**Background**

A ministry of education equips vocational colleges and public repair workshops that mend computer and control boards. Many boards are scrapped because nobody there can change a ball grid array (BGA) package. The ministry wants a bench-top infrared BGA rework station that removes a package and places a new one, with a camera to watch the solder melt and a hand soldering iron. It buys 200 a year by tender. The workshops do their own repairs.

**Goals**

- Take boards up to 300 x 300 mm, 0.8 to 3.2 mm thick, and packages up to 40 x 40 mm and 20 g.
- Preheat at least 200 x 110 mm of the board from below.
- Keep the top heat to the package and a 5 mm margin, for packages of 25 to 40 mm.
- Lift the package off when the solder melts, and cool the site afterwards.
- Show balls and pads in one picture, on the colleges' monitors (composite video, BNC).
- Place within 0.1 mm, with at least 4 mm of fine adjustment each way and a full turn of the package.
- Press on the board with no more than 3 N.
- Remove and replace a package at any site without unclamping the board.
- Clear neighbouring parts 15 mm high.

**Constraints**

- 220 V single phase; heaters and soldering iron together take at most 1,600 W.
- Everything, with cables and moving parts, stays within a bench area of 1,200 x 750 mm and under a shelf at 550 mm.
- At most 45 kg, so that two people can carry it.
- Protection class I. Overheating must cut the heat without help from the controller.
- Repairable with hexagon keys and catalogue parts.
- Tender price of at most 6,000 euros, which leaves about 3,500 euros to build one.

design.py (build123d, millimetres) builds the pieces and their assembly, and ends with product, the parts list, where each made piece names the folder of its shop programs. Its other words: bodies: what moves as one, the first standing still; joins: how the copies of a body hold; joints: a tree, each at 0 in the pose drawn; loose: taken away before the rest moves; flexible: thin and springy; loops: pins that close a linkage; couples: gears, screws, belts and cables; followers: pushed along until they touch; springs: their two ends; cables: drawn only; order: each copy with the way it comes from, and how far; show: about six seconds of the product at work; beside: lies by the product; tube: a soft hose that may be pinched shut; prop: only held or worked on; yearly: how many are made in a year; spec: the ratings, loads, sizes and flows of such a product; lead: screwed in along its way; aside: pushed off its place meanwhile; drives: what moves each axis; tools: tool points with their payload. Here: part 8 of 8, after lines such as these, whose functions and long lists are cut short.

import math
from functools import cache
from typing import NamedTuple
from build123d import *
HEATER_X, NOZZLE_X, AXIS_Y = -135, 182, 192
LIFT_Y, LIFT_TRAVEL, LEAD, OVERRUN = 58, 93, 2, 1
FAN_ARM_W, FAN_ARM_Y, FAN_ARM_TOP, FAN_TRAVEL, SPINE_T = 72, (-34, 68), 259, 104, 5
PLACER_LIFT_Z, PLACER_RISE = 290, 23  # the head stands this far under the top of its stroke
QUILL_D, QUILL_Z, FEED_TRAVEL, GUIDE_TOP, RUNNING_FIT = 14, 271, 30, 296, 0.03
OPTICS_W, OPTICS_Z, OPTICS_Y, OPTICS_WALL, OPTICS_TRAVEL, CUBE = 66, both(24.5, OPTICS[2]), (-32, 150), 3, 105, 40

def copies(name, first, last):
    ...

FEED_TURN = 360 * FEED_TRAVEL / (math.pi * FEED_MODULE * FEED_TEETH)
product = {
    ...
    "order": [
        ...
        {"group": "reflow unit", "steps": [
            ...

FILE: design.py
            {"put": ["Countersunk screw M4x12-9", "Countersunk screw M4x12-10"], "from": [0, 0, 1], "travel": 17},
            {"put": ["Countersunk screw M4x12-11"], "from": [-1, 0, 0], "travel": 17},
            {"put": ["Countersunk screw M4x12-12"], "from": [1, 0, 0], "travel": 17},
        ]},
        {"put": ["@reflow unit"], "from": [0, 0, 1], "travel": 460},
        {"put": [*copies("Cap screw M6x14", 1, 4)], "from": [0, 0, -1], "travel": 20},
        {"put": ["Rod post-1", "Rod post-2"], "from": [0, 0, 1], "travel": 109},
        {"put": ["Cap screw M6x20-5", "Cap screw M6x20-6"], "from": [0, 0, -1], "travel": 25},
        {"put": ["Post head-1", "Post head-2"], "from": [0, 0, 1], "travel": 40},
        {"put": ["Rear rod-1"], "from": [-1, 0, 0], "travel": 400},
        {"put": [*copies("Set screw M4x5", 1, 4)], "from": [0, -1, 0], "travel": 10},
        {"put": ["Clamp bar-1"], "from": [0, 0, 1], "travel": 13},
        {"put": ["Grip strip-1"], "from": [1, 0, 0], "travel": 10},
        {"put": ["Countersunk screw M4x12-13", "Countersunk screw M4x12-14"], "from": [0, 0, 1], "travel": 17},
        {"group": "right bar", "steps": [
            {"put": ["Clamp bar-2"]},
            {"put": ["Grip strip-2"], "from": [-1, 0, 0], "travel": 10},
            {"put": ["Package tray-1"], "from": [0, 0, -1], "travel": 13},
            {"put": ["Countersunk screw M3x8-1", "Countersunk screw M3x8-2"], "from": [0, 0, -1], "travel": 13},
        ]},
        {"put": ["@right bar"], "from": [0, 0, 1], "travel": 16},
        {"put": ["Countersunk screw M4x12-15", "Countersunk screw M4x12-16"], "from": [0, 0, 1], "travel": 17},
        {"put": ["Main board-1", "Board slots-1", "Board socket-1", "Board header-1", "Board game port-1", "Board printer port-1", *copies("Board capacitor", 1, 12)], "from": [0, -1, 0], "travel": 400},
        {"group": "camera", "steps": [
            {"put": ["Camera arm-1"]},
            {"put": ["Camera post-1"], "from": [0, 0, 1], "travel": 159},
            {"put": ["Pan stop-1"], "from": [0, -1, 0], "travel": 19},
            {"put": ["Cap screw M6x20-7"], "from": [0, 0, -1], "travel": 25},
        ]},
        {"put": ["@camera"], "from": [-1, 0, 0], "travel": 60},
        {"put": ["Cap screw M5x20-3", "Cap screw M5x20-4"], "from": [0, 0, -1], "travel": 25},
        {"put": ["Camera head-1"], "from": [0, 0, 1], "travel": 33},
        {"put": ["Pan knob-1"], "from": [0, 1, 0], "travel": 17},
        {"group": "camera case", "steps": [
            {"put": ["Camera case-1"]},
            {"put": ["Housing grommet-3"], "from": [-0.225, 0, -0.9744], "travel": 12},
            {"put": ["Process camera-1"], "from": [0.9744, 0, -0.225], "travel": 100},
            {"put": ["Camera lug-1"], "from": [-0.225, 0, -0.9744], "travel": 23},
            {"put": ["Countersunk screw M3x10-13", "Countersunk screw M3x10-14"], "from": [-0.225, 0, -0.9744], "travel": 16},
            {"put": ["Camera back-1"], "from": [-0.9744, 0, 0.225], "travel": 9},
            {"put": [*copies("Countersunk screw M3x10", 15, 18)], "from": [-0.9744, 0, 0.225], "travel": 16},
            {"put": ["Camera front-1"], "from": [0.9744, 0, -0.225], "travel": 9},
            {"put": [*copies("Countersunk screw M3x10", 19, 22)], "from": [0.9744, 0, -0.225], "travel": 16},
        ]},
        {"put": ["@camera case"], "from": [0, -1, 0], "travel": 20},
        {"put": ["Tilt knob-1"], "from": [0, 1, 0], "travel": 27},
        {"put": ["Keypad case-1"], "from": [0, 0, 1], "travel": 24},
        {"put": ["Cord grip-1"], "from": [-0.1908, 0.9816, 0], "travel": 18},
        {"group": "key board 0", "steps": [
            {"put": ["Key board-1"]},
            {"put": [*copies("Key", 1, 8)], "from": [0, 0, 1], "travel": 16},
        ]},
        {"put": ["@key board 0"], "from": [0, 0, 1], "travel": 18},
        {"put": ["Tapping screw-1", "Tapping screw-2"], "from": [0, 0, 1], "travel": 17},
        {"put": ["Reflow keypad lid-1"], "from": [0, 0, 1], "travel": 7},
        {"put": [*copies("Tapping screw", 3, 6)], "from": [0, 0, 1], "travel": 17},
        {"put": ["Keypad case-2"], "from": [0, 0, 1], "travel": 24},
        {"put": ["Cord grip-2"], "from": [-0.2756, 0.9613, 0], "travel": 18},
        {"group": "key board 1", "steps": [
            {"put": ["Key board-2"]},
            {"put": [*copies("Key", 9, 15)], "from": [0, 0, 1], "travel": 16},
        ]},
        {"put": ["@key board 1"], "from": [0, 0, 1], "travel": 18},
        {"put": ["Tapping screw-7", "Tapping screw-8"], "from": [0, 0, 1], "travel": 17},
        {"put": ["Placer keypad lid-1"], "from": [0, 0, 1], "travel": 7},
        {"put": [*copies("Tapping screw", 9, 12)], "from": [0, 0, 1], "travel": 17},
        {"put": ["Iron stand-1"], "from": [0, 0, 1], "travel": 86},
        {"put": ["Sponge-1"], "from": [0, 0, 1], "travel": 15},
        {"put": ["Soldering iron-1"], "from": [0.6275, -0.5265, 0.5736], "travel": 160},
        {"put": ["Stop box-1"], "from": [0, 0, 1], "travel": 65},
        {"put": ["Stop button-1"], "from": [0, 0, 1], "travel": 29},
    ],
    "show": [
        {"move": {"fan arm": FAN_TRAVEL, "x aperture": 6}, "seconds": 0.8},
        {"move": {"reflow lift": -LIFT_TRAVEL}, "seconds": 1},
        {"move": {"tube": -13}, "light": True, "seconds": 0.4},
        {"move": {"tube": 0, "reflow lift": 0}, "seconds": 0.9},
        {"move": {"frame": NOZZLE_X - HEATER_X, "fan arm": 0, "top fan": 1440, "board fan": 1440, "placer lift": PLACER_RISE}, "seconds": 1.2},
        {"move": {"x screw": 720, "y screw": -720, "turn knob": 1350, "feed knob": FEED_TURN * 11 / FEED_TRAVEL}, "seconds": 0.6},
        {"move": {"optics": OPTICS_TRAVEL}, "seconds": 0.6},
        {"move": {"placer lift": PLACER_RISE - LIFT_TRAVEL, "feed knob": FEED_TURN * 26 / FEED_TRAVEL}, "seconds": 1},
        {"move": {"placer lift": 0, "feed knob": 0}, "seconds": 0.7},
    ],
    "spec": {"grams": 37000, "volts": 220, "watts": 1600, "hot": {**dict.fromkeys(copies("Ceramic plate", 1, 2), 450), **dict.fromkeys(copies("Quartz tube", 1, 4), 650)}},
}
